**Kick-off: joint motor for the inspection robots**

A grid operator is tendering for walking robots to inspect its substations. The robot builder has asked us for the motor in every leg joint: a frameless brushless torque motor. We deliver a wound stator and a magnet rotor, loose. The joint supplies housing, shaft, bearings and reducer. Volume is 5,000 motors a year.

**Performance**
- 0.58 N m continuous at 2,600 rpm from 48 V.
- 1.67 N m peak for up to half a second when a leg stumbles, also from a warm motor.
- The existing three-phase drive gives 4.8 A rms continuously and 14.8 A rms at peak. It needs three on/off position signals, valid from standstill, and supplies 5 V for them.

**What it fits**
- A metal housing, sealed and held at 60 °C or below, with a 54 mm H8 bore. Its shoulder has a 52 mm opening.
- Three M3 screws run the length of the bore on a 51 mm circle, 120° apart, into lugs set back from the shoulder's face. Their heads bear on a clamp ring, clear of the motor.
- A 2 mm locating pin is centred on the bore's wall, opposite one screw.
- A 22 mm hollow shaft with a 24 mm shoulder and a 3 mm cross pin. We tell the customer where along the shaft these go.
- The bearings keep the shaft within 0.2 mm of the housing's axis.

**Limits**
- 30 mm long at most over stator and rotor, without leads.
- 210 g at most.
- The tender calls for a 500 V insulation test on every unit.

**Our side**
We are a small motor-winding shop. This job can carry one new press tool. Fitters assemble by hand, so no angle in the motor may depend on someone measuring it.

## Design

## What the joint asks

Rated output is 0.58 N m × 272 rad/s = 158 W. Peak torque puts 1.67 / 0.0148 m = 113 N on the stator's bore. A 48 V drive gives at most 48/√3 = 27.7 V peak per phase. The housing cools the outside and the shaft turns inside, so the rotor runs inside the stator. Everything must fit between the 22 mm shaft and the 54 mm bore.

## Sharing out 16 mm of radius

| Question | Chosen | Rejected | Why it loses |
|---|---|---|---|
| Poles, with 12 slots | 14 | 10 | The winding factor is 0.933 either way, but back iron grows from 1.8 to 2.5 mm and leaves 0.85 mm for magnets |
| Stack length | 14 mm | 17 mm | Just fits the length at 29.8 mm, but weighs about 213 g |
| Slot insulation | 0.2 mm fused powder | 0.6 mm moulded bobbins | The gap between coils falls from 1.1 to 0.4 mm, less than one wire |
| Holding the magnets | Bond alone | 0.2 mm band | Leaves 0.2 mm of air gap, all of which the bearings may use |
| Position sensors | Behind the core | In a slot opening | The body is 4 mm wide, the opening 2.6 mm |

The bore is 29.6 mm and the rotor 28.8 mm. That is a 0.4 mm gap, with 0.2 mm left at the bearings' worst.

## Turns for torque and speed

Each tooth carries one coil of 38 turns. Four in series make a phase of 152 turns, and the phases join in star. I estimate 1.14 T of fundamental flux density in the gap, including the magnets' overhang.

- Back-EMF constant: 2 × 152 × 0.933 × 1.14 T × 0.014 m × 0.0148 m = 0.067 V s/rad per phase. This gives 0.142 N m per A rms cold.
- Magnets at 80 °C lose about 7%, so rated torque takes 4.4 A of the 4.8 A available.
- At 2,600 rpm and rated torque, back-EMF, resistance and an estimated 0.8 mH per phase add up to about 25 V of the 27.7 V.

At peak the steel saturates and torque no longer follows current. I estimate 1.68 N m warm at 14.8 A, which is almost no margin.

## A core with screws through its edge

An M3 screw on the 51 mm circle needs a notch in the core. The notches are 3.6 mm wide, 0.3 mm clear of the shank on each side, and 3.3 mm deep. Behind a slot, such a notch would leave 0.6 mm of the 3.9 mm yoke. I put them behind teeth, where 1.6 mm remains to the slot's corner. Half a 4 mm tooth's flux squeezes through there, so that steel runs about a quarter denser than the tooth.

The stack is forty sheets of 0.35 mm, held by six half-sheared pegs in each. The front sheet has its peg sites punched through by the same tool, so stacks separate and nothing stands proud. A half-round notch takes the host's pin and shows which way round each sheet goes.

Green epoxy powder covers slots and end faces out to 51.5 mm. The rim beyond stays bare for the housing's 52 mm shoulder.

## Winding and its heat

A needle lays 0.45 mm copper through the slot openings in layers of 10, 10, 10 and 8 turns. The short layer stays back from the shoe, where the slot narrows.

Two phases in series hold 8 × 1.65 m of wire, about 1.47 ohm with links. Rated copper loss is 3 × 4.4² × 0.735 = 43 W cold and about 59 W at 115 °C. That is 28 A/mm², which works only because bare steel touches a cooled metal housing. I estimate 120 to 135 °C at the hottest turn.

From there, half a second at peak adds about 32 K: roughly 700 W into 28 g of copper. Wire insulation, powder and varnish are therefore class H, good for 180 °C.

## Rotor: back iron, magnets, spacer

Half a magnet's flux, 5 mm × 1.05 T / 2, crosses the 1.8 mm yoke wall at about 1.5 T. Fourteen arcs, 1.55 mm thick and 20 mm long, stop against a front shoulder. At no-load speed, about 3,900 rpm, each pulls outward with 2.7 N. At peak torque each pushes sideways with 9 N. On 100 mm² of bond both are under 0.1 MPa.

A moulded ring with 14 fingers sets the pitch, so nobody measures it. Its chamfer leads the rotor into the stator. The shaft's cross pin drives two slots in the yoke's front face, with 1.67 / (2 × 0.0122 m) = 68 N on each.

## Position signals from the main magnets

The magnets stand 5.8 mm out behind the stack, 0.6 mm past the middle of three Hall latches. These sit 17.14° apart, which is 120 electrical degrees. Their carrier keys into one slot opening with a dovetail tongue and stands on the two shoes beside it. This fixes angle and height, and the radius to about 0.1 mm. The pockets sit 4.29° off the slot's middle, so the latches switch where the drive changes phases. Apart from the loose leads and plugs, nothing of the stator reaches inside the bore's radius by more than about 0.2 mm.

## Leads and links

Links between coils are the coils' own unbroken wire, run round the rear near the slot bottoms. The star splice tucks into a slot. Three 18 AWG leads start from splices laced down behind the yoke, clear of the notches, and the lacing takes their pull. Five 30 AWG leads leave the Hall board through a silicone bead, which keeps bending off the solder. Each set ends in a keyed plug.

## Pieces

| Piece | Material | Process |
|---|---|---|
| 39 laminations, 1 end lamination | Electrical steel M270-35A | Stamped, one progressive die; 200,000 sheets a year justify it |
| Core insulation | Epoxy powder | Fused on the hot, masked stack |
| 6 + 6 coils | Enamelled copper | Wound on the tooth, in two hands |
| Lacing, varnish | Aramid cord, polyester-imide | Laced; trickled in and baked |
| Hall carrier, magnet spacer | PPS-GF40 | Injection moulded; draft on the carrier's deep pockets |
| Hall board | FR4 | Etched, drilled, routed |
| Rotor yoke | Mild steel S235 | Turned from tube, slots milled, nickel plated |
| 14 magnets | NdFeB N45SH | Bought as ground arcs |
| Latches, splices, sleeves, leads, plugs | – | Bought |

## Assembly and service

1. Stack the sheets, mask, coat.
2. Wind phase by phase, splice, lace. Test at 500 V while a fault can still be reached, then varnish.
3. Bond latches and board into the carrier, then solder the latches' pins and the sensor leads to the board. Bed it in epoxy on two coils and push its tongue home from the rear. Put the bead round the sensor leads and fit both plugs. Test at 500 V again.
4. Bond the spacer to the yoke, then the magnets, north and south in turn.
5. In the joint, slide the rotor onto its shaft and fit the cross pin. Then guide both in from the front, spacer first, holding them back against the magnets' pull.

Stator and rotor can be replaced separately. The varnished winding and bonded sensors cannot be repaired.

## Check against the brief

- **0.58 N m continuous:** to be tested in the real housing, both winding temperature and current; 4.4 of 4.8 A rests on the estimated flux density.
- **2,600 rpm at 48 V:** not yet shown. About 25 of 27.7 V is calculated, but inductance and back-EMF must be measured on a first motor.
- **1.67 N m peak:** to be tested; estimated 1.68 N m warm. If it falls short, the stack must grow.
- **Half a second at peak:** to be tested; about 167 °C estimated. The drive must enforce the time limit.
- **Position signals:** three, valid from standstill; switching angles and the latches' temperature, 150 °C at most, to be tested. The 5 V supply is within their 2.7 to 38 V. Their open-drain outputs need pull-up resistors, which the board lacks: unless the customer confirms them in the drive, the board must gain them.
- **Length:** met, 26.8 of 30 mm, from the yoke's front to the lead bead.
- **Mass:** met, about 181 of 210 g without leads and plugs: core 107, copper 28, yoke 26, magnets 16, the rest about 4. Leads and plugs add about 3 g.
- **Pin:** met. The notch is 2.1 mm wide, 0.05 mm clear of the pin on each side; at 2 mm it would have no nominal play, and a slightly thick pin or a sheet out of line would jam. The play lets the core turn about 0.1° each way; the latches turn with it, so their timing stays.
- **Seat, screws and shaft:** met. The core is 54 mm js8, so the tightest pairs need the housing warmed. The shaft's shoulder goes 14.4 mm behind the stack's middle, and the cross pin 9.6 mm in front of it.
- **52 mm opening:** not yet met at the loosest fit. Sleeves reach radius 25.7 mm and leads about 25.9 mm, but the cord round them comes almost to 26 mm and must be pulled tight. A core 0.035 mm off centre uses up what is left, so a thinner cord or sleeves set further in must be worked out before release.
- **Air gap:** met, about 0.16 mm left with the bearings at their limit and the core 0.035 mm off centre in its seat.
- **500 V test:** to be tested on every stator, before varnishing and again when finished.
- **One press tool, no measured angles:** met. Magnet polarity still needs checking.

Two costs remain. Electrical input at the rated point is about 217 W warm, before iron losses. The thick back iron and long magnets give the rotor about 70 g cm² of inertia.

design.py (build123d, millimetres) builds the pieces and their assembly, and ends with product, the parts list, where each made piece names the folder of its shop programs. Its other words: bodies: what moves as one, the first standing still; joins: how the copies of a body hold; joints: a tree, each at 0 in the pose drawn; flexible: thin and springy; cables: drawn only; order: each copy with the way it comes from, and how far; show: about six seconds of the product at work; stands: false if it is held, hung or bolted down; mounted: what a wall, door or bench holds; hosted: borne by the machine named in part_of; part_of: the larger machine; in_place: wound, tied or threaded where it sits; yearly: how many are made in a year; spec: the ratings, loads, sizes and flows of such a product; drives: what moves each axis.

FILE: design.py
"""Frameless inner-rotor torque motor for robot joints: 54 mm, 12 slots, 14 poles, star winding, Hall sensors."""

import functools
import math

from build123d import *


# Pieces are built about the motor's axis, z, which points to the front; angles run anticlockwise from three o'clock.

# Core
CORE_D = 54  # seat in the host's housing, js8 in H8
BORE_D = 29.6
SLOT_D = 46.2
TEETH = 12
TOOTH_PITCH = 360 / TEETH
TOOTH_W = 4
SHOE_W = 5.3
SHOE_BACK = 15.5  # from the axis
ROOT_R = 0.5
SHOE_R = 0.3
TOP = 90  # the tooth at twelve o'clock
NOTCHES, NOTCH_W, NOTCH_PCD = 3, 3.6, 51  # pass the shanks of the host's M3 screws, whose heads bear on its clamp ring
KEY_D = 2.1  # half a hole for the host's 2 mm pin, with 0.05 mm of play a side; also the stacking mark
CORNER_R = 0.3
SHEET, SHEETS = 0.35, 40
STACK = SHEET * SHEETS
PEGS, PEG_D, PEG_H, PEG_PCD = 6, 1.2, 0.2, 49.4  # half-sheared interlocks
PEG_GRIP = 0.02  # a pit has the punch's size and a peg the die's, which is so much larger

# Epoxy insulation
COAT_D = 51.5  # the rim outside it stays bare for the housing's shoulder
END_COAT = 0.3
SLOT_COAT = 0.2
COAT_EDGE_R = 0.25
END = STACK / 2 + END_COAT  # the coated faces lie at z = +END and -END

# Coils: 38 turns each, four in series in a phase: 1.47 ohm, 1.6 mH and 12.2 V peak per 1000 rpm between two leads
COPPER_D, ENAMEL = 0.45, 0.02
WIRE_D = COPPER_D + 2 * ENAMEL
WIRE_PITCH, LAYER_PITCH = 0.55, 0.5
# First and last place of each layer, in half pitches from the shoe, and its turns
LAYERS = [(23, 0, 10), (0, 21, 10), (21, 2, 10), (7, 22, 8)]
TURN_BACK = 0.12  # room for the wire to climb at the end of a layer
TAIL = 0.4  # both ends stand so far behind the core
FIRST_PLACE = SHOE_BACK + SLOT_COAT + WIRE_D / 2 + TURN_BACK
FIRST_LAYER = TOOTH_W / 2 + SLOT_COAT + WIRE_D / 2
TURN_R = COAT_EDGE_R + WIRE_D / 2  # the first layer lies tight on the tooth's flanks, edges and ends
HEAD = WIRE_D + (len(LAYERS) - 1) * LAYER_PITCH  # height of the end turns
# The teeth of each phase by the clock, from lead to star point, with their hand: 1 is clockwise seen from the bore
PHASES = {
    "U": [(11, 1), (12, -1), (5, -1), (6, 1)],
    "V": [(9, -1), (10, 1), (3, 1), (4, -1)],
    "W": [(7, 1), (8, -1), (1, -1), (2, 1)],
}

# Links between the coils: a depth counts from the coated rear face, an angle anticlockwise
LANES, LANE_DEPTH = {"U": 22.45, "V": 21.35, "W": 21.9}, 3.25  # each phase runs round at its own radius
LINK_BEND = 7.5  # degrees that a link takes to rise from its tail
# That bend, from the tail on: (share of the way to the lane's radius, degrees, depth), at a coil's finish and at its start
FINISH_RISE, START_RISE = [(0.8, 3.3, 2.7)], [(0.1, 0.6, 1.8), (0.9, 3.5, 2.95)]
# The slack between two neighbouring coils lies behind their slot: (radius, angle from the slot, depth), by the hand of the first coil
LOOPS = {1: [(21.4, 3.4, 2.3), (19.7, -1.2, 2.3), (20, -8.4, 2.35), (21, -15.3, 2.75), (22.4, -19.5, 2)],
         -1: [(21.9, 23.6, 2.1), (20.6, 17.8, 2.5), (19.6, 10, 2.45), (19.6, 0.2, 1.8), (21.3, -4.1, 2.6), (22.55, -7.6, 1.75)]}
BOARD_LOOP = [(22.2, 3, 2.05), (21.7, -3.3, 2.45), (21, -9.5, 2.3), (21.35, -15.4, 2.6), (22.4, -19.3, 2.05)]  # keeps off the Hall carrier
# From a phase's first coil to its splice, by the hand of that coil; angles from the splice's slot.
# The wire lies on the other links and passes a notch 3 from its middle, clear of a screw's head
TO_SPLICE = {1: [(22.55, 49, 2.15), (22.45, 42.4, 3.3), (22.5, 29.9, 3.4), (21.9, 14, 4.5), (23.05, 10.6, 3.45)],
             -1: [(22.6, 37.5, 2.3), (22.55, 32.9, 3.2), (22.5, 27, 3.3), (22.55, 17, 3.3), (23.5, 10, 2.7)]}

# Lacing: two twisted plies; its knot is left off
PLY_D, PLY_OFFSET = 0.62, 0.12
STITCH_TWISTS, STITCH_SECTIONS = 8, 120  # turns of the plies in one stitch, and sections along it
# One stitch (radius, angle from its tooth, z): out of a slot, over the coil's root, down the next slot and over the links
STITCH = [
    (22.2, -13.7, 0), (22.2, -13.7, END - 3), (22.1, -13.6, END - 0.8), (22.35, -12.4, END + 0.8), (22.8, -7.6, END + 1.95),
    (22.7, 0, END + 2.1),
    (22.8, 7.6, END + 1.95), (22.35, 12.4, END + 0.8), (22.1, 13.6, END - 0.8), (22.2, 13.7, END - 3), (22.2, 13.7, 0),
    (22.15, 13.7, -END + 3), (22, 13.7, -END + 0.5), (21.2, 14, -END - 1.3), (20.7, 14.4, -END - 2.9), (21.1, 14.7, -END - 3.9),
    (22.1, 15, -END - 4.25),
]
# Its way back into that slot: straight, or round a lead's sleeve, where it takes the pull of the lead
PLAIN_RETURN = [(23, 15.3, -END - 3.8), (23.2, 15.6, -END - 2.8), (22.7, 16, -END - 1.3), (22.3, 16.3, -END + 0.3), (22.2, 16.3, -END + 3)]
SLEEVE_RETURN = [(23.7, 15.2, -END - 4), (25, 15.4, -END - 3.35), (25.55, 15.6, -END - 2.15), (25.15, 15.8, -END - 0.95),
                 (24, 16, -END - 0.55), (22.9, 16.2, -END - 0.55), (22.25, 16.3, -END), (22.2, 16.3, -END + 1.2), (22.2, 16.3, -END + 3)]

# Impregnating varnish, where it gathers: in the slot bottoms, round the star cap, and in a seam on the rear face
VARNISH_R = 21.5  # it stands up to this radius beside the coils
VARNISH_FILM, SEAM_R = 0.08, 23.4
CORD_WAY, CORD_WAY_R = (1.4, 2.2), 22.05  # the room of the lacing in a slot

# Splices and leads
SPLICE_D, SPLICE_BORE, SPLICE_L = 1.8, 1.4, 4
SLEEVE_WALL, SLEEVE_L = 0.25, 7
LEAD_D, HALL_LEAD_D = 2.3, 0.8  # 18 AWG and 30 AWG silicone wire
SLEEVE_R, SLEEVE_DEPTH = 24, 2.1  # sleeves and leads stay inside a housing's shoulder of 52
SLEEVE_HOURS = {phase: coils[0][0] + 1.5 for phase, coils in PHASES.items()}  # behind a slot, clear of the notches
SLEEVE_SHIFT = 3  # degrees clockwise from that slot, away from the notch before it
LEAD_RISE = [(24.7, -18, 3.15), (24.7, -25, 5.9), (24.3, -29, 9.8)]  # radius, angle from the splice, depth
STAR_HOUR, STAR_R, STAR_DEPTH = 4.5, 20.65, -5  # the star point is tucked into a slot
STAR_SEATS = {"U": -90, "V": 150, "W": 30}  # where each wire lies in the splice
# Radius, angle from the slot and depth of each wire's last bend
STAR_WAYS = {"U": [(20.3, -4.4, 2.55), (20.25, -0.9, 0.6)], "V": [(21.1, 5.6, 2.15), (20.35, 2, 0.9)], "W": [(21.65, 4.6, 3.4), (20.65, 0.5, 1.6)]}
PHASE_LEADS = {"U": "black", "V": "yellow", "W": "red"}
PLUG_ANGLE, PHASE_PLUG_DEPTH, HALL_PLUG_DEPTH = 110, 42, 30
PHASE_PLUG, PHASE_PLUG_PITCH, PHASE_PLUG_R = (5.2, 12, 8), 3.5, 19  # MR30: height, width, length
HALL_PLUG, HALL_PLUG_PITCH, HALL_PLUG_R = (4.2, 7.5, 5.7), 1.25, 15  # JST GH

# Rotor: the stator is sold with it, packed apart
POLES = 14
AIR_GAP = 0.4
ROTOR_BORE = 22  # H7, for the host's shaft
YOKE_D = 25.6  # its wall carries the magnets' flux at 1.5 T
SHOULDER_D, SHOULDER_L = 26.8, 3
SPIGOT_D, SPIGOT_L, SPIGOT_ROOT_R = 24, 1.5, 0.2  # pilots the magnet spacer; its end face bears on the host's shaft shoulder
LEAD_IN, EDGE_BREAK = 0.3, 0.2
DRIVE_SLOT_W, DRIVE_SLOT_DEPTH = 3.05, 2.2  # for an ISO 2338 pin of 3 m6 in the host's shaft, which bears on the flanks
RELIEF_W, RELIEF_DEPTH = 1, 0.15  # at the shoulder; it takes spare adhesive
BOND = 0.05
ROTOR_D = BORE_D - 2 * AIR_GAP
MAGNET_W, MAGNET_L, MAGNET_EDGE_R = 5, 20, 0.3
MAGNET_FRONT = STACK / 2 + 0.2  # the rest of their length stands out at the rear, under the Hall sensors
MAGNET_REAR = SPIGOT_L + 2 * BOND  # from the yoke's rear face
SHOULDER_AT = MAGNET_REAR + MAGNET_L
YOKE_L = SHOULDER_AT + SHOULDER_L
SPACER_T, SPACER_NOSE = 1.3, 0.8  # the ring covers the magnets' ends, and its chamfer leads the rotor into the stator
FINGER_L, FINGER_EDGE_R = 2.5, 0.2  # a finger stands between each two magnets

# Hall sensors: latches in TO-92S, beside the rotor, with their faces toward the magnets
HALL_R = 15  # to the face
HALL_BODY, HALL_BEVEL = (1.5, 4, 3.15), 0.75  # thickness, width, height
HALL_PIN, HALL_PIN_PITCH, HALL_PIN_BACK, HALL_PIN_OUT = 0.42, 1.27, 0.95, 0.6  # section, pitch, from the face, beyond the board
HALL_PITCH = 120 / (POLES / 2)  # 120 electrical degrees
HALL_SHIFT = 30 / (POLES / 2)  # off the slot's middle, so that the sensors switch where the drive must change phases
HALL_ANGLES = {"HV": -HALL_PITCH, "HU": 0, "HW": HALL_PITCH}

# Hall carrier: keyed in the slot between the two top coils of phase U, standing on both their shoes
BOARD_HOUR, BOARD_SPAN = 11.5, 56
CARRIER_INNER_R, CARRIER_OUTER_R = BORE_D / 2 + 0.1, 20.2
CARRIER_DEPTH, FLOOR_T, BOARD_DEPTH = 2.5, 0.8, 7  # the floor lies between the end turns and the sensors
WELL_R, WELL_SPAN = 17.5, 42  # room for the ends of the leads under the board
POCKET_PLAY, POCKET_MOUTH = 0.07, 3.3  # the play is a side's, at the rim; the lips of the mouth hold a sensor off the rotor
POCKET_LEAD_IN = 0.2
FOOT_SPAN, FOOT_BACK = 40, SHOE_BACK + SLOT_COAT - 0.05
TONGUE_L, TONGUE_PLAY = 3, 0.03  # a dovetail between the shoes' flanks
STUD_R, STUD_ANGLE, STUD_D, STUD_L, STUD_HOLE_D = 19, 24, 1, 1.2, 1.1  # two studs locate the board
DRAFT = 0.5
DAB_FROM, DAB_TO = 18, 19.9  # an epoxy bed between the floor and each of the two coils, along its tooth

# Hall board: its parts stand on the side away from the winding, and all of it lies outside the bore
BOARD_OUTER_R, BOARD_T, BOARD_CORNER_R = 21, 0.8, 0.8
BEAD_SIZE = (2, 7.4, 1.5)  # silicone round the leads, to keep their bending off the solder
PAD_X, PAD_PITCH, PAD_HOLE_D = 19.6, 1.3, 0.65
PIN_HOLE_D = 0.75  # for the square pins of a TO-92S
HALL_LEADS = {"+5V": "red", "HW": "yellow", "HU": "blue", "HV": "green", "GND": "black"}
PADS = [(PAD_X, (k - (len(HALL_LEADS) - 1) / 2) * PAD_PITCH) for k in range(len(HALL_LEADS))]


def polar(radius, angle, z=0.0):
    return Vector(radius, 0, z).rotate(Axis.Z, angle)


def clock(hour):
    """The angle of the tooth at a full hour, or of the slot at a half hour."""
    return TOP - TOOTH_PITCH * hour


def wedge(span, middle=0.0):
    """Corners of a wedge from the axis."""
    return [(0, 0), polar(CORE_D, middle - span / 2), polar(CORE_D, middle + span / 2)]


@functools.cache
def core_section(coat=0.0):
    """Yoke, teeth and shoes, with a coat of that thickness in the slots."""
    with BuildSketch() as section:
        Circle(CORE_D / 2)
        Circle(SLOT_D / 2 - coat, mode=Mode.SUBTRACT)
        with PolarLocations(BORE_D / 2 - 1, TEETH):
            Rectangle((SLOT_D - BORE_D) / 2 + 1, TOOTH_W + 2 * coat, align=(Align.MIN, Align.CENTER))
        with PolarLocations(SHOE_BACK + coat, TEETH):
            Rectangle(2, SHOE_W, align=(Align.MAX, Align.CENTER))
        Circle(BORE_D / 2, mode=Mode.SUBTRACT)
        on_circle = lambda r: [v for v in section.vertices() if abs(math.hypot(v.X, v.Y) - r) < 1e-4 and abs(v.Y) > 1e-4]
        fillet(on_circle(SLOT_D / 2 - coat), ROOT_R - coat)
        fillet(on_circle(BORE_D / 2) + on_circle(math.hypot(SHOE_BACK + coat, SHOE_W / 2)), CORNER_R)
        if not coat:
            fillet(on_circle(math.hypot(SHOE_BACK, TOOTH_W / 2)), SHOE_R)
        with PolarLocations((NOTCH_PCD + CORE_D) / 4 + NOTCH_W / 4, NOTCHES, start_angle=TOP):
            SlotCenterToCenter((CORE_D - NOTCH_PCD + NOTCH_W) / 2, NOTCH_W, mode=Mode.SUBTRACT)
    return section.sketch


@functools.cache
def lamination_section():
    with BuildSketch() as section:
        add(core_section())
        with Locations(polar(CORE_D / 2, TOP + 180)):
            Circle(KEY_D / 2, mode=Mode.SUBTRACT)
        corners = [v for v in section.vertices() if math.hypot(v.X, v.Y) > CORE_D / 2 - 1e-4 and abs(v.Y) > 1e-4]
        fillet(corners, CORNER_R)
    return section.sketch


def make_lamination():
    with BuildPart() as lamination:
        extrude(lamination_section(), SHEET)
        with PolarLocations(PEG_PCD / 2, PEGS):
            Cylinder((PEG_D + PEG_GRIP) / 2, SHEET + PEG_H, align=(Align.CENTER, Align.CENTER, Align.MIN))
            Cylinder(PEG_D / 2, PEG_H, align=(Align.CENTER, Align.CENTER, Align.MIN), mode=Mode.SUBTRACT)
    return lamination.part


def make_end_lamination():
    """The front sheet: its interlocks are punched through, so that the stacks part in the die."""
    with BuildPart() as lamination:
        extrude(lamination_section(), SHEET)
        with PolarLocations(PEG_PCD / 2, PEGS):
            Hole(PEG_D / 2)
    return lamination.part


def make_core_insulation():
    """Epoxy powder fused on both faces and in the slots; rim, notches and pole faces are masked."""
    with BuildPart() as coat:
        extrude(core_section(SLOT_COAT), END)
        fillet(coat.faces().sort_by(Axis.Z)[-1].edges(), COAT_EDGE_R)
        Cylinder(COAT_D / 2, 2 * CORE_D, mode=Mode.INTERSECT)
        extrude(core_section(), STACK / 2, mode=Mode.SUBTRACT)
        mirror(about=Plane.XY)
    return coat.part


def coil_legs(hand=1):
    """Where the wire runs along the slots (x out along the tooth, y across it), in the order of winding."""
    legs = []
    for layer, (first, last, turns) in enumerate(LAYERS):
        way = 1 if last > first else -1
        for k in range(2 * turns):
            place = first + (last - first) * k / (2 * turns - 1)
            room = TURN_BACK * way * ((place == last) - (place == first))
            side = hand if len(legs) % 2 == 0 else -hand
            legs.append(Vector(FIRST_PLACE + place * WIRE_PITCH / 2 + room, side * (FIRST_LAYER + layer * LAYER_PITCH)))
    return legs


def coil_runs(hand=1):
    """Start and end of each straight run of the wire, along a slot and across the tooth's end in turn."""
    # The wire advances along the tooth at its corners only
    legs = coil_legs(hand)
    points = [legs[0] + Vector(0, 0, -END - TAIL)]
    for k, (leg, onward) in enumerate(zip(legs, legs[1:])):
        up, across = Vector(0, 0, (-1) ** k), Vector(0, math.copysign(1, onward.Y))
        first, second = (TURN_R + abs(side.Y) - FIRST_LAYER for side in (leg, onward))
        top = up * (END - COAT_EDGE_R + second)
        x = leg.X if second > first else (leg.X + onward.X) / 2
        points += [leg + top - up * first, Vector(x, leg.Y) + top + across * first,
                   Vector(x, onward.Y) + top - across * second, onward + top - up * second]
    points.append(legs[-1] + Vector(0, 0, -END - TAIL))
    return list(zip(points[0::2], points[1::2]))


def coil_corner(run, onward):
    """Two arcs from one straight run to the next, which lies square to it and a little further along the tooth."""
    way, next_way, step = (run[1] - run[0]).normalized(), (onward[1] - onward[0]).normalized(), onward[0] - run[1]
    radius = step.dot(way)
    reach = math.sqrt(2 * radius ** 2 + step.X ** 2 / 2) - radius
    middle = run[1] + (step + (way - next_way) * reach) / 2
    first = Edge.make_tangent_arc(run[1], way, middle)
    return first, Edge.make_tangent_arc(middle, first % 1, onward[0])


@functools.cache
def make_coil_cw():
    """One wire, turn by turn, on the tooth at three o'clock."""
    runs = coil_runs()
    edges = [Edge.make_line(*runs[0])]
    for run, onward in zip(runs, runs[1:]):
        edges += [*coil_corner(run, onward), Edge.make_line(*onward)]
    with BuildPart() as coil:
        with BuildSketch(Plane(runs[0][0])):
            Circle(WIRE_D / 2)
        sweep(path=Wire(edges), clean=False)
    return coil.part


def make_coil_ccw():
    with BuildPart() as coil:
        mirror(make_coil_cw(), about=Plane.XZ)
    return coil.part


def stitch_skin(way_back):
    """The faces of one stitch, on the tooth at three o'clock; they end as those of the next stitch begin."""
    points = [polar(*point) for point in STITCH + way_back]
    path = Edge.make_spline([*points, points[0].rotate(Axis.Z, TOOTH_PITCH)], tangents=[(0, 0, 1), (0, 0, 1)])
    with BuildSketch() as plies:
        with GridLocations(2 * PLY_OFFSET, 0, 2, 1):
            Circle(PLY_D / 2)
    steps, across, planes = STITCH_SECTIONS, Vector(1, 0, 0), []
    for k in range(steps + 1):
        along = path % (k / steps)
        across = (across - along * across.dot(along)).normalized()
        planes.append(Plane(path @ (k / steps), x_dir=across, z_dir=along))
    twist = 360 * STITCH_TWISTS + TOOTH_PITCH - math.degrees(math.atan2(across.Y, across.X))
    with BuildPart() as stitch:
        loft([plane * Rot(Z=twist * k / steps) * plies.face() for k, plane in enumerate(planes)], clean=False)
    return [face for face in stitch.faces() if face.geom_type != GeomType.PLANE]


def make_lacing():
    """One run of cord, a stitch to each tooth; three of the stitches also tie the leads down."""
    plain, round_sleeve = stitch_skin(PLAIN_RETURN), stitch_skin(SLEEVE_RETURN)
    at_sleeve = [math.ceil(hour) % TEETH for hour in SLEEVE_HOURS.values()]
    return Solid(Shell([face.rotate(Axis.Z, clock(hour)) for hour in range(TEETH) for face in (round_sleeve if hour in at_sleeve else plain)]))


@functools.cache
def varnish_section(hands, star):
    """In the slot on the x axis, between coils of those hands: first the one clockwise of it."""
    with BuildSketch() as section:
        Circle(SLOT_D / 2 - SLOT_COAT)
        Circle(STAR_R if star else VARNISH_R, mode=Mode.SUBTRACT)
        Polygon(wedge(TOOTH_PITCH), align=None, mode=Mode.INTERSECT)
        for hand, side in zip(hands, (-1, 1)):
            legs = [leg for leg in coil_legs(hand) if leg.Y * side < 0]
            top, first = max(legs, key=lambda leg: (abs(leg.Y), leg.X)), max(legs, key=lambda leg: leg.X)
            inside = [(0, 0), (0, top.Y), top, first, (CORE_D, first.Y), (CORE_D, 0)]
            with Locations(Rot(Z=side * TOOTH_PITCH / 2)):
                Polygon(inside[::side], align=None, mode=Mode.SUBTRACT)
                with Locations([leg for leg in legs if leg.length > STAR_R - WIRE_D]):
                    Circle(WIRE_D / 2, mode=Mode.SUBTRACT)
        with Locations((CORD_WAY_R, 0)):
            RectangleRounded(*CORD_WAY, PLY_D / 2, mode=Mode.SUBTRACT)
        if star:
            with Locations((STAR_R, 0)):
                Circle(SPLICE_D / 2 + SLEEVE_WALL, mode=Mode.SUBTRACT)
    return section.faces().sort_by(SortBy.AREA)[-1]


def make_varnish():
    """Trickled into the laced winding and baked."""
    # The film between the turns and on the cord is left off
    hands = {hour % TEETH: hand for coils in PHASES.values() for hour, hand in coils}
    with BuildPart() as varnish:
        with BuildSketch() as slots:
            for hour in range(TEETH):
                with Locations(Rot(Z=clock(hour + 0.5))):
                    add(varnish_section((hands[(hour + 1) % TEETH], hands[hour]), hour + 0.5 == STAR_HOUR))
        extrude(amount=STACK / 2, both=True)
        with BuildSketch():
            add(slots.sketch)
            Circle(SLOT_D / 2 - SLOT_COAT - VARNISH_FILM, mode=Mode.SUBTRACT)
        extrude(amount=-END - VARNISH_FILM)
        with BuildSketch(Plane.XY.offset(-END)):
            Circle(SEAM_R)
            Circle(SLOT_D / 2 - SLOT_COAT, mode=Mode.SUBTRACT)
        extrude(amount=-VARNISH_FILM)
    return varnish.part


def make_splice():
    with BuildPart() as splice:
        Cylinder(SPLICE_D / 2, SPLICE_L)
        Hole(SPLICE_BORE / 2)
    return splice.part


def make_lead_sleeve():
    """Heat-shrink as shrunk: over the splice, and over the lead's insulation toward +z."""
    inside = [(SPLICE_D / 2, -SLEEVE_L / 2 + 0.5), (SPLICE_D / 2, SPLICE_L / 2), (LEAD_D / 2, SPLICE_L / 2 + 0.5), (LEAD_D / 2, SLEEVE_L / 2 + 0.5)]
    with BuildPart() as sleeve:
        with BuildSketch(Plane.XZ):
            Polygon(*inside, *[(r + SLEEVE_WALL, z) for r, z in reversed(inside)], align=None)
        revolve(axis=Axis.Z)
    return sleeve.part


def make_star_cap():
    """Heat-shrink cap, closed toward the front."""
    with BuildPart() as cap:
        Cylinder(SPLICE_D / 2 + SLEEVE_WALL, SLEEVE_L)
        fillet(cap.edges().sort_by(Axis.Z)[-1], SPLICE_D / 2)
        with Locations((0, 0, SPLICE_L / 2)):
            Cylinder(SPLICE_D / 2, SLEEVE_L, align=(Align.CENTER, Align.CENTER, Align.MAX), mode=Mode.SUBTRACT)
    return cap.part


def plug(size, ways, pitch, wire_d):
    """A keyed cable plug: the leads enter at z = 0, the contacts face -z."""
    height, width, length = size
    with BuildPart() as body:
        with BuildSketch():
            RectangleRounded(height, width, height / 5)
        extrude(amount=-length * 0.6)
        with BuildSketch() as nose:
            Rectangle(height - 1, width - 0.6)
            chamfer(nose.vertices().group_by(Axis.X)[-1], height / 6)
        extrude(amount=-length)
        with GridLocations(0, pitch, 1, ways):
            Cylinder(wire_d / 2, length / 2, mode=Mode.SUBTRACT)
        with Locations((0, 0, -length)), GridLocations(0, pitch, 1, ways):
            Cylinder(wire_d / 3, length, mode=Mode.SUBTRACT)
    return body.part


def make_phase_plug():
    return plug(PHASE_PLUG, len(PHASES), PHASE_PLUG_PITCH, LEAD_D)


def make_hall_plug():
    return plug(HALL_PLUG, len(HALL_LEADS), HALL_PLUG_PITCH, HALL_LEAD_D)


def hall_sector(inner, outer):
    with BuildSketch() as sector:
        Circle(outer)
        Circle(inner, mode=Mode.SUBTRACT)
        Polygon(wedge(BOARD_SPAN), align=None, mode=Mode.INTERSECT)
        fillet([v for v in sector.vertices() if abs(v.Y) > 1], BOARD_CORNER_R)
    return sector.sketch


def hall_section(play=0.0):
    """A sensor's body seen from its top, the face on x = 0."""
    with BuildSketch() as section:
        with Locations((HALL_BODY[0] / 2, 0)):
            Rectangle(HALL_BODY[0] + 2 * play, HALL_BODY[1] + 2 * play)
        chamfer(section.vertices().group_by(Axis.X)[0], HALL_BEVEL + play / 2)
    return section.sketch


def make_hall_sensor():
    """Its pins pass through the board, which begins at z = 0."""
    stand_off = BOARD_DEPTH - CARRIER_DEPTH - FLOOR_T - HALL_BODY[2]
    with BuildPart() as sensor:
        with BuildSketch(Plane.XY.offset(stand_off)):
            add(hall_section())
        extrude(amount=HALL_BODY[2])
        with BuildSketch(Plane.XY.offset(stand_off)):
            with Locations((HALL_PIN_BACK, 0)), GridLocations(0, HALL_PIN_PITCH, 1, 3):
                Rectangle(HALL_PIN, HALL_PIN)
        extrude(amount=-stand_off - BOARD_T - HALL_PIN_OUT)
    return sensor.part


def make_hall_carrier():
    """About the motor's axis, the middle sensor on x; the foot stands on z = 0, the core's coated rear face."""
    floor, seat = Plane.XY.offset(-CARRIER_DEPTH), Plane.XY.offset(-BOARD_DEPTH)
    teeth = [Rot(Z=side * TOOTH_PITCH / 2 - HALL_SHIFT) for side in (-1, 1)]
    sensors = [Rot(Z=angle) * Pos(X=HALL_R) for angle in HALL_ANGLES.values()]
    hollow = BOARD_DEPTH - CARRIER_DEPTH - FLOOR_T
    with BuildSketch() as foot:
        Polygon(wedge(FOOT_SPAN, -HALL_SHIFT), align=None)
        Circle(CARRIER_INNER_R, mode=Mode.SUBTRACT)
        with Locations([tooth * Pos(X=FOOT_BACK) for tooth in teeth]):
            Rectangle(CORE_D, 2 * CORE_D, align=(Align.MIN, Align.CENTER), mode=Mode.SUBTRACT)
    with BuildSketch() as tongue:
        add(foot.sketch)
        with Locations(teeth):
            Rectangle(CORE_D, SHOE_W + 2 * TONGUE_PLAY, mode=Mode.SUBTRACT)
    with BuildPart() as carrier:
        with BuildSketch(floor):
            add(hall_sector(CARRIER_INNER_R, CARRIER_OUTER_R))
        extrude(amount=CARRIER_DEPTH - BOARD_DEPTH, taper=DRAFT)
        with BuildSketch(seat):
            Polygon(wedge(WELL_SPAN), align=None)
            Circle(WELL_R, mode=Mode.SUBTRACT)
            fillet(vertices().group_by(Axis.X)[0], BOARD_CORNER_R)
        extrude(amount=hollow, taper=DRAFT, mode=Mode.SUBTRACT)
        with BuildSketch(seat):
            with Locations(sensors):
                add(hall_section(POCKET_PLAY))
        extrude(amount=hollow, taper=DRAFT, mode=Mode.SUBTRACT)
        with BuildSketch(seat):
            with Locations(sensors):
                add(hall_section(POCKET_PLAY + POCKET_LEAD_IN))
        extrude(amount=2 * POCKET_LEAD_IN, taper=30, mode=Mode.SUBTRACT)
        with BuildSketch(seat):
            with Locations(sensors):
                Rectangle(HALL_BODY[0], POCKET_MOUTH)
        extrude(amount=hollow, taper=DRAFT, mode=Mode.SUBTRACT)
        with BuildSketch(seat):
            with Locations([polar(STUD_R, side * STUD_ANGLE) for side in (-1, 1)]):
                Circle(STUD_D / 2)
        extrude(amount=-STUD_L)
        chamfer(carrier.edges().group_by(Axis.Z)[0], LEAD_IN)
        with BuildSketch(floor):
            add(foot.sketch)
        extrude(amount=CARRIER_DEPTH)
        extrude(tongue.sketch, TONGUE_L, taper=DRAFT)
        chamfer(carrier.edges().group_by(Axis.Z)[-1], LEAD_IN)
    return carrier.part


def hall_pins(angle):
    """The holes of the sensor at that angle on the board: supply, ground, output."""
    return [Vector(HALL_R + HALL_PIN_BACK, k * HALL_PIN_PITCH).rotate(Axis.Z, angle) for k in (-1, 0, 1)]


def make_hall_board():
    """A sector about the motor's axis; its underside lies on the carrier."""
    with BuildPart() as board:
        with BuildSketch():
            add(hall_sector(BORE_D / 2, BOARD_OUTER_R))
            with Locations(PADS):
                Circle(PAD_HOLE_D / 2, mode=Mode.SUBTRACT)
            with Locations([pin for angle in HALL_ANGLES.values() for pin in hall_pins(angle)]):
                Circle(PIN_HOLE_D / 2, mode=Mode.SUBTRACT)
            with Locations([polar(STUD_R, side * STUD_ANGLE) for side in (-1, 1)]):
                Circle(STUD_HOLE_D / 2, mode=Mode.SUBTRACT)
        extrude(amount=BOARD_T)
    return board.part


def make_board_adhesive():
    """The Hall carrier's bed, on the tooth at three o'clock, pressed in between the wires of the top layer."""
    wires = -END - HEAD + WIRE_D / 2
    with BuildPart() as dab:
        with BuildSketch(Plane.XZ):
            with Locations((DAB_FROM, wires)):
                Rectangle(DAB_TO - DAB_FROM, END + CARRIER_DEPTH + wires, align=(Align.MIN, Align.MAX))
            with Locations([(start.X, wires) for start, _ in coil_runs()[1::2] if math.isclose(start.Z, wires)]):
                Circle(WIRE_D / 2, mode=Mode.SUBTRACT)
        extrude(amount=FIRST_LAYER - TURN_R, both=True)
    return dab.part


def make_lead_bead():
    """On top of the Hall board, which ends at z = 0."""
    with BuildPart() as bead:
        with BuildSketch():
            SlotOverall(BEAD_SIZE[1], BEAD_SIZE[0], rotation=90)
        extrude(amount=BEAD_SIZE[2])
        fillet(bead.faces().sort_by(Axis.Z)[-1].edges(), BEAD_SIZE[0] / 4)
        with GridLocations(0, PAD_PITCH, 1, len(PADS)):
            Hole(HALL_LEAD_D / 2)
    return bead.part


def make_rotor_yoke():
    """Back iron from z = 0 at the rear; the magnets stop against the shoulder at the front."""
    with BuildPart() as yoke:
        with BuildSketch():
            Circle(SPIGOT_D / 2)
        extrude(amount=SPIGOT_L)
        with BuildSketch(Plane.XY.offset(SPIGOT_L)):
            Circle(YOKE_D / 2)
        extrude(amount=SHOULDER_AT - SPIGOT_L)
        with BuildSketch(Plane.XY.offset(SHOULDER_AT)):
            Circle(SHOULDER_D / 2)
        extrude(amount=SHOULDER_L)
        Hole(ROTOR_BORE / 2)
        rims = yoke.edges().filter_by(GeomType.CIRCLE).group_by(Axis.Z)
        rear, step, front = (rims[k].sort_by(SortBy.RADIUS) for k in (0, 1, -1))
        chamfer([rear[0], front[0]], LEAD_IN)
        chamfer([rear[1], front[1]], EDGE_BREAK)
        fillet(step[0], SPIGOT_ROOT_R)
        with BuildSketch(Plane.XY.offset(SHOULDER_AT)):
            Circle(SHOULDER_D / 2)
            Circle(YOKE_D / 2 - RELIEF_DEPTH, mode=Mode.SUBTRACT)
        extrude(amount=-RELIEF_W, mode=Mode.SUBTRACT)
        with BuildSketch(Plane.YZ):
            with Locations((0, YOKE_L)):
                Rectangle(DRIVE_SLOT_W, 2 * DRIVE_SLOT_DEPTH)
                RegularPolygon(DRIVE_SLOT_W / 2 + LEAD_IN, 4)
        extrude(amount=SHOULDER_D, both=True, mode=Mode.SUBTRACT)
    return yoke.part


def make_magnet_spacer():
    """A ring behind z = 0, where it bears on the yoke's step, with fingers toward the front."""
    with BuildPart() as spacer:
        with BuildSketch():
            Circle(ROTOR_D / 2)
            Circle((SPIGOT_D + BOND) / 2, mode=Mode.SUBTRACT)
        extrude(amount=-SPACER_T)
        rims = spacer.edges().filter_by(GeomType.CIRCLE).group_by(Axis.Z)
        chamfer(rims[0].sort_by(SortBy.RADIUS)[-1], SPACER_NOSE)
        chamfer(rims[-1].sort_by(SortBy.RADIUS)[0], LEAD_IN)
        with BuildSketch() as fingers:
            Circle(ROTOR_D / 2 - FINGER_EDGE_R)
            Circle(YOKE_D / 2 + 2 * BOND, mode=Mode.SUBTRACT)
            with PolarLocations(0, POLES // 2):
                Rectangle(CORE_D, MAGNET_W + 2 * BOND, mode=Mode.SUBTRACT)
            fillet(fingers.vertices(), FINGER_EDGE_R)
        extrude(amount=FINGER_L)
    return spacer.part


def make_magnet():
    """A ground arc on the x axis, from z = 0 at the rear."""
    with BuildPart() as magnet:
        with BuildSketch():
            Circle(ROTOR_D / 2)
            Circle(YOKE_D / 2 + BOND, mode=Mode.SUBTRACT)
            Rectangle(BORE_D, MAGNET_W, align=(Align.MIN, Align.CENTER), mode=Mode.INTERSECT)
        extrude(amount=MAGNET_L)
        sides = [edge for edge in magnet.edges().filter_by(Axis.Z) if abs(edge.center().Y) > 1]
        fillet(ShapeList(sides).group_by(Axis.X)[-1], MAGNET_EDGE_R)
    return magnet.part


STANDING = Pos(0, 0, CORE_D / 2) * Rot(90, 0, 0)


def behind(radius, angle, depth):
    """A place behind the coated rear face: x outward, y anticlockwise, z to the front."""
    return Rot(Z=angle) * Pos(radius, 0, -END - depth)

SHEET_PLACES = [Pos(Z=-STACK / 2 + SHEET * k) for k in range(SHEETS)]
COIL_HOURS = {hand: sorted(hour for coils in PHASES.values() for hour, its in coils if its == hand) for hand in (1, -1)}
SLEEVE_ANGLES = {phase: clock(hour) - SLEEVE_SHIFT for phase, hour in SLEEVE_HOURS.items()}
SLEEVE_PLACES = {phase: behind(SLEEVE_R, angle, SLEEVE_DEPTH) * Rot(X=90) for phase, angle in SLEEVE_ANGLES.items()}
STAR_PLACE = behind(STAR_R, clock(STAR_HOUR), STAR_DEPTH)
CARRIER_PLACE = behind(0, clock(BOARD_HOUR) + HALL_SHIFT, 0)
SENSOR_PLACES = [CARRIER_PLACE * Rot(Z=angle) * Pos(HALL_R, 0, -BOARD_DEPTH) for angle in HALL_ANGLES.values()]
BOARD_PLACE = CARRIER_PLACE * Pos(Z=-BOARD_DEPTH) * Rot(X=180)
BOARD_TEETH = [math.floor(BOARD_HOUR), math.ceil(BOARD_HOUR)]
PHASE_PLUG_PLACE = behind(PHASE_PLUG_R, PLUG_ANGLE, PHASE_PLUG_DEPTH)
HALL_PLUG_PLACE = behind(HALL_PLUG_R, PLUG_ANGLE, HALL_PLUG_DEPTH)
ROTOR_PLACE = Rot(Z=TOP) * Pos(Z=MAGNET_FRONT - SHOULDER_AT)
POLE_PLACES = [ROTOR_PLACE * Pos(Z=MAGNET_REAR) * Rot(Z=360 / POLES * k) for k in range(POLES)]

if __name__ == "__main__":
    lamination, coil_cw, coil_ccw = make_lamination(), make_coil_cw(), make_coil_ccw()
    splice, sleeve, magnet = make_splice(), make_lead_sleeve(), make_magnet()
    dab, sensor = make_board_adhesive(), make_hall_sensor()
    assembly = Compound(children=[
        *[STANDING * place * lamination for place in SHEET_PLACES[:-1]],  # Lamination
        STANDING * SHEET_PLACES[-1] * make_end_lamination(),  # End lamination-1
        STANDING * make_core_insulation(),  # Core insulation-1
        *[STANDING * Rot(Z=clock(hour)) * coil_cw for hour in COIL_HOURS[1]],  # Coil CW
        *[STANDING * Rot(Z=clock(hour)) * coil_ccw for hour in COIL_HOURS[-1]],  # Coil CCW
        STANDING * make_lacing(),  # Lacing-1
        *[STANDING * place * splice for place in [*SLEEVE_PLACES.values(), STAR_PLACE]],  # Splice
        *[STANDING * place * sleeve for place in SLEEVE_PLACES.values()],  # Lead sleeve
        STANDING * STAR_PLACE * make_star_cap(),  # Star cap-1
        STANDING * make_varnish(),  # Varnish-1
        *[STANDING * Rot(Z=clock(hour)) * dab for hour in BOARD_TEETH],  # Board adhesive
        STANDING * CARRIER_PLACE * make_hall_carrier(),  # Hall carrier-1
        *[STANDING * place * sensor for place in SENSOR_PLACES],  # Hall sensor
        STANDING * BOARD_PLACE * make_hall_board(),  # Hall board-1
        STANDING * BOARD_PLACE * Pos(PAD_X, 0, BOARD_T) * make_lead_bead(),  # Lead bead-1
        STANDING * PHASE_PLUG_PLACE * make_phase_plug(),  # Phase plug-1
        STANDING * HALL_PLUG_PLACE * make_hall_plug(),  # Hall plug-1
        STANDING * ROTOR_PLACE * make_rotor_yoke(),  # Rotor yoke-1
        STANDING * ROTOR_PLACE * Pos(Z=SPIGOT_L) * make_magnet_spacer(),  # Magnet spacer-1
        *[STANDING * place * magnet for place in POLE_PLACES[0::2]],  # North magnet
        *[STANDING * place * magnet for place in POLE_PLACES[1::2]],  # South magnet
    ])


FORWARD, REARWARD = Vector(0, 0, 1), Vector(0, 0, -1)


def cable(d, finish, points, ways):
    """A wire through points about the motor's axis; ways: how it leaves the first and reaches the last."""
    path = STANDING * Edge.make_spline(points, tangents=[way.normalized() for way in ways], scale=False)
    steps = math.ceil(path.length / max(1, d))
    return {"d": d, "finish": finish, "through": [["stator", list(path @ (k / steps)), list(path % (k / steps))] for k in range(steps + 1)]}


def spots(rows, start=0):
    """Points behind the core from rows of radius, angle from start, and depth."""
    return [behind(radius, start + angle, depth).position for radius, angle, depth in rows]


def on_axis(place, *heights):
    return [(place * Pos(Z=z)).position for z in heights]


def tail(hour, hand, end):
    """Radius, angle and depth of a coil's start (end = 0) or finish (end = -1)."""
    leg = coil_legs(hand)[end]
    return leg.length, clock(hour) + math.degrees(math.atan2(leg.Y, leg.X)), TAIL


def rise(tail_end, radius, way, bend):
    """Rows of the quarter bend between a tail and the lane at that radius."""
    return [(tail_end[0] + share * (radius - tail_end[0]), tail_end[1] + way * angle, depth) for share, angle, depth in bend]


def lane(finish, span, radius):
    """Rows of a link that rises from a coil's finish and runs on round the rear, to a bend's length short of span degrees."""
    way, run = math.copysign(1, span), abs(span) - 2 * LINK_BEND
    steps = math.ceil(run / LINK_BEND)
    return [*rise(finish, radius, way, FINISH_RISE), *[(radius, finish[1] + way * (LINK_BEND + run * k / steps), LANE_DEPTH) for k in range(steps + 1)]]


def link(phase, first, second):
    """From one coil's finish clockwise to the start of the next in its phase."""
    finish, start, slot = tail(*first, -1), tail(*second, 0), first[0] + 0.5
    if second[0] == first[0] + 1:
        between = spots(BOARD_LOOP if slot == BOARD_HOUR else LOOPS[first[1]], clock(slot))
    else:
        between = spots([*lane(finish, -((finish[1] - start[1]) % 360), LANES[phase]), *rise(start, LANES[phase], 1, START_RISE)[::-1]])
    return cable(WIRE_D, "copper", [*spots([finish]), *between, *spots([start])], [REARWARD, FORWARD])


def star_link(phase):
    """From the phase's last coil into the star splice, where the three wires lie side by side."""
    finish = tail(*PHASES[phase][-1], -1)
    span = clock(STAR_HOUR) - finish[1]
    radius = LANES[phase] if span < 0 else min(LANES.values())
    seat = STAR_PLACE * Pos(polar(0.6 * WIRE_D, STAR_SEATS[phase]))
    rows = [finish, *lane(finish, span - math.copysign(LINK_BEND / 2, span), radius)]
    inside = on_axis(seat, -SLEEVE_L / 2 - 1, -SLEEVE_L / 2, -SPLICE_L / 2, SPLICE_L / 2)
    return cable(WIRE_D, "copper", [*spots(rows), *spots(STAR_WAYS[phase], clock(STAR_HOUR)), *inside], [REARWARD, FORWARD])


def splice_link(phase):
    """From the start of the phase's first coil, along the yoke, into the splice of its lead."""
    first = PHASES[phase][0]
    inside = on_axis(SLEEVE_PLACES[phase], -SLEEVE_L / 2, -SPLICE_L / 2, 0)
    points = [*spots([tail(*first, 0)]), *spots(TO_SPLICE[first[1]], clock(SLEEVE_HOURS[phase])), *inside]
    return cable(WIRE_D, "copper", points, [REARWARD, inside[-1] - inside[0]])


def phase_lead(phase, colour):
    """From the splice, rearward in a wide bend, into the plug."""
    inside = on_axis(SLEEVE_PLACES[phase], SPLICE_L / 2, SLEEVE_L / 2 + 0.5)
    pin = PHASE_PLUG_PLACE * Pos(Y=(list(PHASES).index(phase) - 1) * PHASE_PLUG_PITCH)
    points = [*inside, *spots(LEAD_RISE, SLEEVE_ANGLES[phase]), *on_axis(pin, 2, 0, -PHASE_PLUG[2] / 4)]
    return cable(LEAD_D, f"{colour} rubber", points, [inside[1] - inside[0], REARWARD])


def hall_lead(pad, colour):
    pin = HALL_PLUG_PLACE * Pos(Y=-pad[1] * HALL_PLUG_PITCH / PAD_PITCH)
    points = [*on_axis(BOARD_PLACE * Pos(*pad), BOARD_T, BOARD_T + BEAD_SIZE[2]), *on_axis(pin, 1, 0, -HALL_PLUG[2] / 4)]
    return cable(HALL_LEAD_D, f"{colour} rubber", points, [REARWARD, REARWARD])


def copies(name, count):
    return [f"{name}-{k + 1}" for k in range(count)]


SHEET_COPIES = [*copies("Lamination", SHEETS - 1), "End lamination-1"]
COIL_COPIES = {hour: f"{name}-{k + 1}" for hand, name in ((1, "Coil CW"), (-1, "Coil CCW")) for k, hour in enumerate(COIL_HOURS[hand])}
MAGNET_COPIES = [f"{('North', 'South')[k % 2]} magnet-{k // 2 + 1}" for k in range(POLES)]
SPLICE_COPIES, SLEEVE_COPIES = copies("Splice", len(PHASES) + 1), copies("Lead sleeve", len(PHASES))
DAB_COPIES, SENSOR_COPIES = copies("Board adhesive", len(BOARD_TEETH)), copies("Hall sensor", len(HALL_ANGLES))
FRONT, REAR = [0, -1, 0], [0, 1, 0]
CENTRE = list(STANDING.position)


def heading(place, axis):
    """Where that axis of a placed piece points."""
    return list((STANDING * place * Pos(axis)).position - (STANDING * place).position)


product = {
    "name": "Frameless inner-rotor torque motor, 54 mm",
    "yearly": 5000,
    "pieces": {
        "Lamination": {"folder": "lamination", "material": "electrical steel M270-35A", "finish": "steel"},
        "End lamination": {"folder": "end_lamination", "material": "electrical steel M270-35A", "finish": "steel"},
        # Only the powder is bought: the maker fuses it on the hot, masked stack
        "Core insulation": {"bought": "epoxy resin, insulating powder of class H, fused on the core", "material": "resin", "finish": "#8db265 plastic", "grams": 2},
        "Coil CW": {"folder": "coil_cw", "material": "copper", "finish": "copper", "flexible": True},
        "Coil CCW": {"folder": "coil_ccw", "material": "copper", "finish": "copper", "flexible": True},
        "Lacing": {"bought": "aramid lacing cord 0.8 mm, two plies", "material": "fabric", "finish": "#e6cb87 plastic", "grams": 0.3},
        "Splice": {"bought": "tinned copper parallel splice 1.5 mm2, 20 A", "material": "copper", "finish": "tin", "grams": 0.04},
        "Lead sleeve": {"bought": "heat-shrink sleeve 3.2 mm, 200 C, 600 V", "material": "rubber FKM", "finish": "black rubber", "grams": 0.02},
        "Star cap": {"bought": "heat-shrink end cap 3.2 mm, 200 C, 600 V", "material": "rubber FKM", "finish": "black rubber", "grams": 0.02},
        "Varnish": {"bought": "polyester-imide impregnating resin, class H", "material": "resin", "finish": "#3b2412 plastic", "grams": 0.6},
        "Board adhesive": {"bought": "epoxy resin adhesive, rigid, class H", "material": "resin", "finish": "black plastic", "grams": 0.01},
        "Hall carrier": {"folder": "hall_carrier", "material": "PPS-GF40", "finish": "black plastic"},
        "Hall sensor": {"bought": "Hall latch DRV5013ADELPGQ1, TO-92S, 2.7 to 38 V, to 150 C", "material": "resin", "finish": "black plastic", "grams": 0.06},
        "Hall board": {"folder": "hall_board", "material": "FR4", "finish": "black plastic"},
        "Lead bead": {"bought": "RTV silicone adhesive, neutral-curing (alkoxy), 200 C", "material": "silicone", "finish": "black rubber", "grams": 0.02},
        "Phase plug": {"bought": "MR30 plug, 3 pins, 15 A", "material": "PA6", "finish": "black plastic", "grams": 1.1},
        "Hall plug": {"bought": "JST GH plug, 5 pins, 1 A", "material": "PBT-GF30", "finish": "white plastic", "grams": 0.2},
        "Rotor yoke": {"folder": "rotor_yoke", "material": "mild steel S235", "finish": "nickel"},
        "Magnet spacer": {"folder": "magnet_spacer", "material": "PPS-GF40", "finish": "black plastic"},
        "North magnet": {"bought": "NdFeB arc magnet N45SH, nickel plated, north pole out", "material": "steel", "finish": "nickel", "grams": 1.17},
        "South magnet": {"bought": "NdFeB arc magnet N45SH, nickel plated, south pole out", "material": "steel", "finish": "nickel", "grams": 1.17},
    },
    "bodies": {"stator": SHEET_COPIES, "rotor": ["Rotor yoke-1", "Magnet spacer-1", *MAGNET_COPIES]},
    "joins": [
        *[[a, b, "press"] for a, b in zip(SHEET_COPIES, SHEET_COPIES[1:])],  # the interlocks
        *[["Core insulation-1", sheet, "glue"] for sheet in (SHEET_COPIES[0], SHEET_COPIES[-1])],  # fused to every sheet
        *[[coil, "Core insulation-1", "tie"] for coil in COIL_COPIES.values()],  # wound tight on its tooth
        *[["Lacing-1", coil, "tie"] for coil in COIL_COPIES.values()],
        *[[sleeve, splice, "crimp"] for sleeve, splice in zip([*SLEEVE_COPIES, "Star cap-1"], SPLICE_COPIES)],  # shrunk on by heat
        *[["Lacing-1", sleeve, "tie"] for sleeve in SLEEVE_COPIES],
        *[["Star cap-1", COIL_COPIES[int(STAR_HOUR + side)], "glue"] for side in (-0.5, 0.5)],  # by the varnish
        *[["Varnish-1", other, "glue"] for other in ("Core insulation-1", "Star cap-1", *COIL_COPIES.values())],
        *[[dab, other, "glue"] for dab, hour in zip(DAB_COPIES, BOARD_TEETH) for other in (COIL_COPIES[hour], "Hall carrier-1")],
        *[["Hall carrier-1", other, "glue"] for other in ("Core insulation-1", *SENSOR_COPIES, "Hall board-1")],  # with the same epoxy
        *[[sensor, "Hall board-1", "solder"] for sensor in SENSOR_COPIES],
        ["Lead bead-1", "Hall board-1", "glue"],
        *[[other, "Rotor yoke-1", "glue"] for other in ("Magnet spacer-1", *MAGNET_COPIES)],
    ],
    # Shaft, bearings, reducer and encoder belong to the robot joint that the motor is built into; the rotor is in its working place.
    "joints": [{"name": "rotor", "type": "hinge", "on": "stator", "moves": "rotor", "at": CENTRE, "axis": FRONT, "hosted": True}],
    # The windings give 0.68 N m at 4.8 A rms and 1.79 at 14.8 A rms; with the magnets at 80 C, 0.64 and 1.68.
    # The rated torque takes 4.4 A rms warm; the winding's hottest turn then runs at 135 C at most in a metal housing at 60 C.
    # The speed is the rated one at 48 V; without load it is about 3900 rpm.
    "drives": [{"joint": "rotor", "by": ["Coil CW-1", "North magnet-1"], "rated": 0.58, "peak": 1.67, "speed": 2600 * 6, "brake": False}],
    #   The drive holds the current limit and the stop circuit; the host's housing earths and cools the bare stack.
    #   Phase plug, leads U black, V yellow, W red (18 AWG), a splice each, four coils in series each, star splice.
    # Sensor rail: 5 V, under 20 mA, from the same drive.
    #   Hall plug, supply red, ground black, signals U blue, V green, W yellow (30 AWG), Hall board with three latches.
    #   Each latch reads 0.2 T from the magnets; the winding's own field moves its edges by under 4 electrical degrees at peak current.
    # The copper links are the coils' own wire, which runs unbroken through each phase.
    # A lead ends at its splice or pad: the stripped core, crimped or soldered inside, is left off
    "cables": [
        *[phase_lead(phase, colour) for phase, colour in PHASE_LEADS.items()],
        *[splice_link(phase) for phase in PHASES],
        *[link(phase, first, second) for phase, coils in PHASES.items() for first, second in zip(coils, coils[1:])],
        *[star_link(phase) for phase in PHASES],
        *[hall_lead(pad, colour) for pad, colour in zip(PADS, HALL_LEADS.values())],
    ],
    "order": [
        {"put": SHEET_COPIES[:1]},
        *[{"put": [sheet], "from": FRONT, "travel": 10} for sheet in SHEET_COPIES[1:]],
        {"put": ["Core insulation-1"], "in_place": "poured"},  # dipped in fluidised powder
        *[{"put": [COIL_COPIES[hour]], "in_place": "wound"} for coils in PHASES.values() for hour, _ in coils],
        {"group": "star point", "steps": [{"put": SPLICE_COPIES[-1:]}, {"put": ["Star cap-1"], "from": FRONT, "travel": 10}]},
        {"put": ["@star point"], "from": REAR, "travel": 15},
        *[step for phase, splice, sleeve in zip(PHASES, SPLICE_COPIES, SLEEVE_COPIES) for step in (
            {"group": f"joint {phase}", "steps": [{"put": [splice]}, {"put": [sleeve], "from": heading(SLEEVE_PLACES[phase], FORWARD), "travel": 10}]},
            {"put": [f"@joint {phase}"], "from": REAR, "travel": 15})],
        {"put": ["Lacing-1"], "in_place": "tied"},
        {"put": ["Varnish-1"], "in_place": "poured"},  # trickled and baked
        {"group": "sensor unit", "steps": [{"put": ["Hall carrier-1"]}, {"put": SENSOR_COPIES, "from": REAR, "travel": 10},
                                           {"put": ["Hall board-1"], "from": REAR, "travel": 10}]},
        {"put": DAB_COPIES, "in_place": "poured"},
        {"put": ["@sensor unit"], "from": REAR, "travel": 15},
        {"put": ["Lead bead-1"], "in_place": "poured"},
        *[{"put": [end], "from": REAR, "travel": 5} for end in ("Hall plug-1", "Phase plug-1")],
        {"group": "rotor", "steps": [{"put": ["Rotor yoke-1"]}, {"put": ["Magnet spacer-1"], "from": REAR, "travel": 10},
                                     *[{"put": [magnet], "from": heading(place, (1, 0, 0)), "travel": 10} for magnet, place in zip(MAGNET_COPIES, POLE_PLACES)]]},
        {"put": ["@rotor"], "from": FRONT, "travel": 30},
    ],
    "show": [
        {"move": {"rotor": 90}, "seconds": 1},
        {"move": {"rotor": -90}, "seconds": 1.5},
        {"move": {"rotor": 720}, "seconds": 3.5, "steady": True},
    ],
    "stands": False,
    "mounted": SHEET_COPIES,
    "part_of": "robot joint",
    "spec": {"grams": 180.8, "size": [CORE_D, None, CORE_D], "volts": 48, "watts": 190,
             "loads": [{"joint": "rotor", "newton_metres": 1.67}]},
}
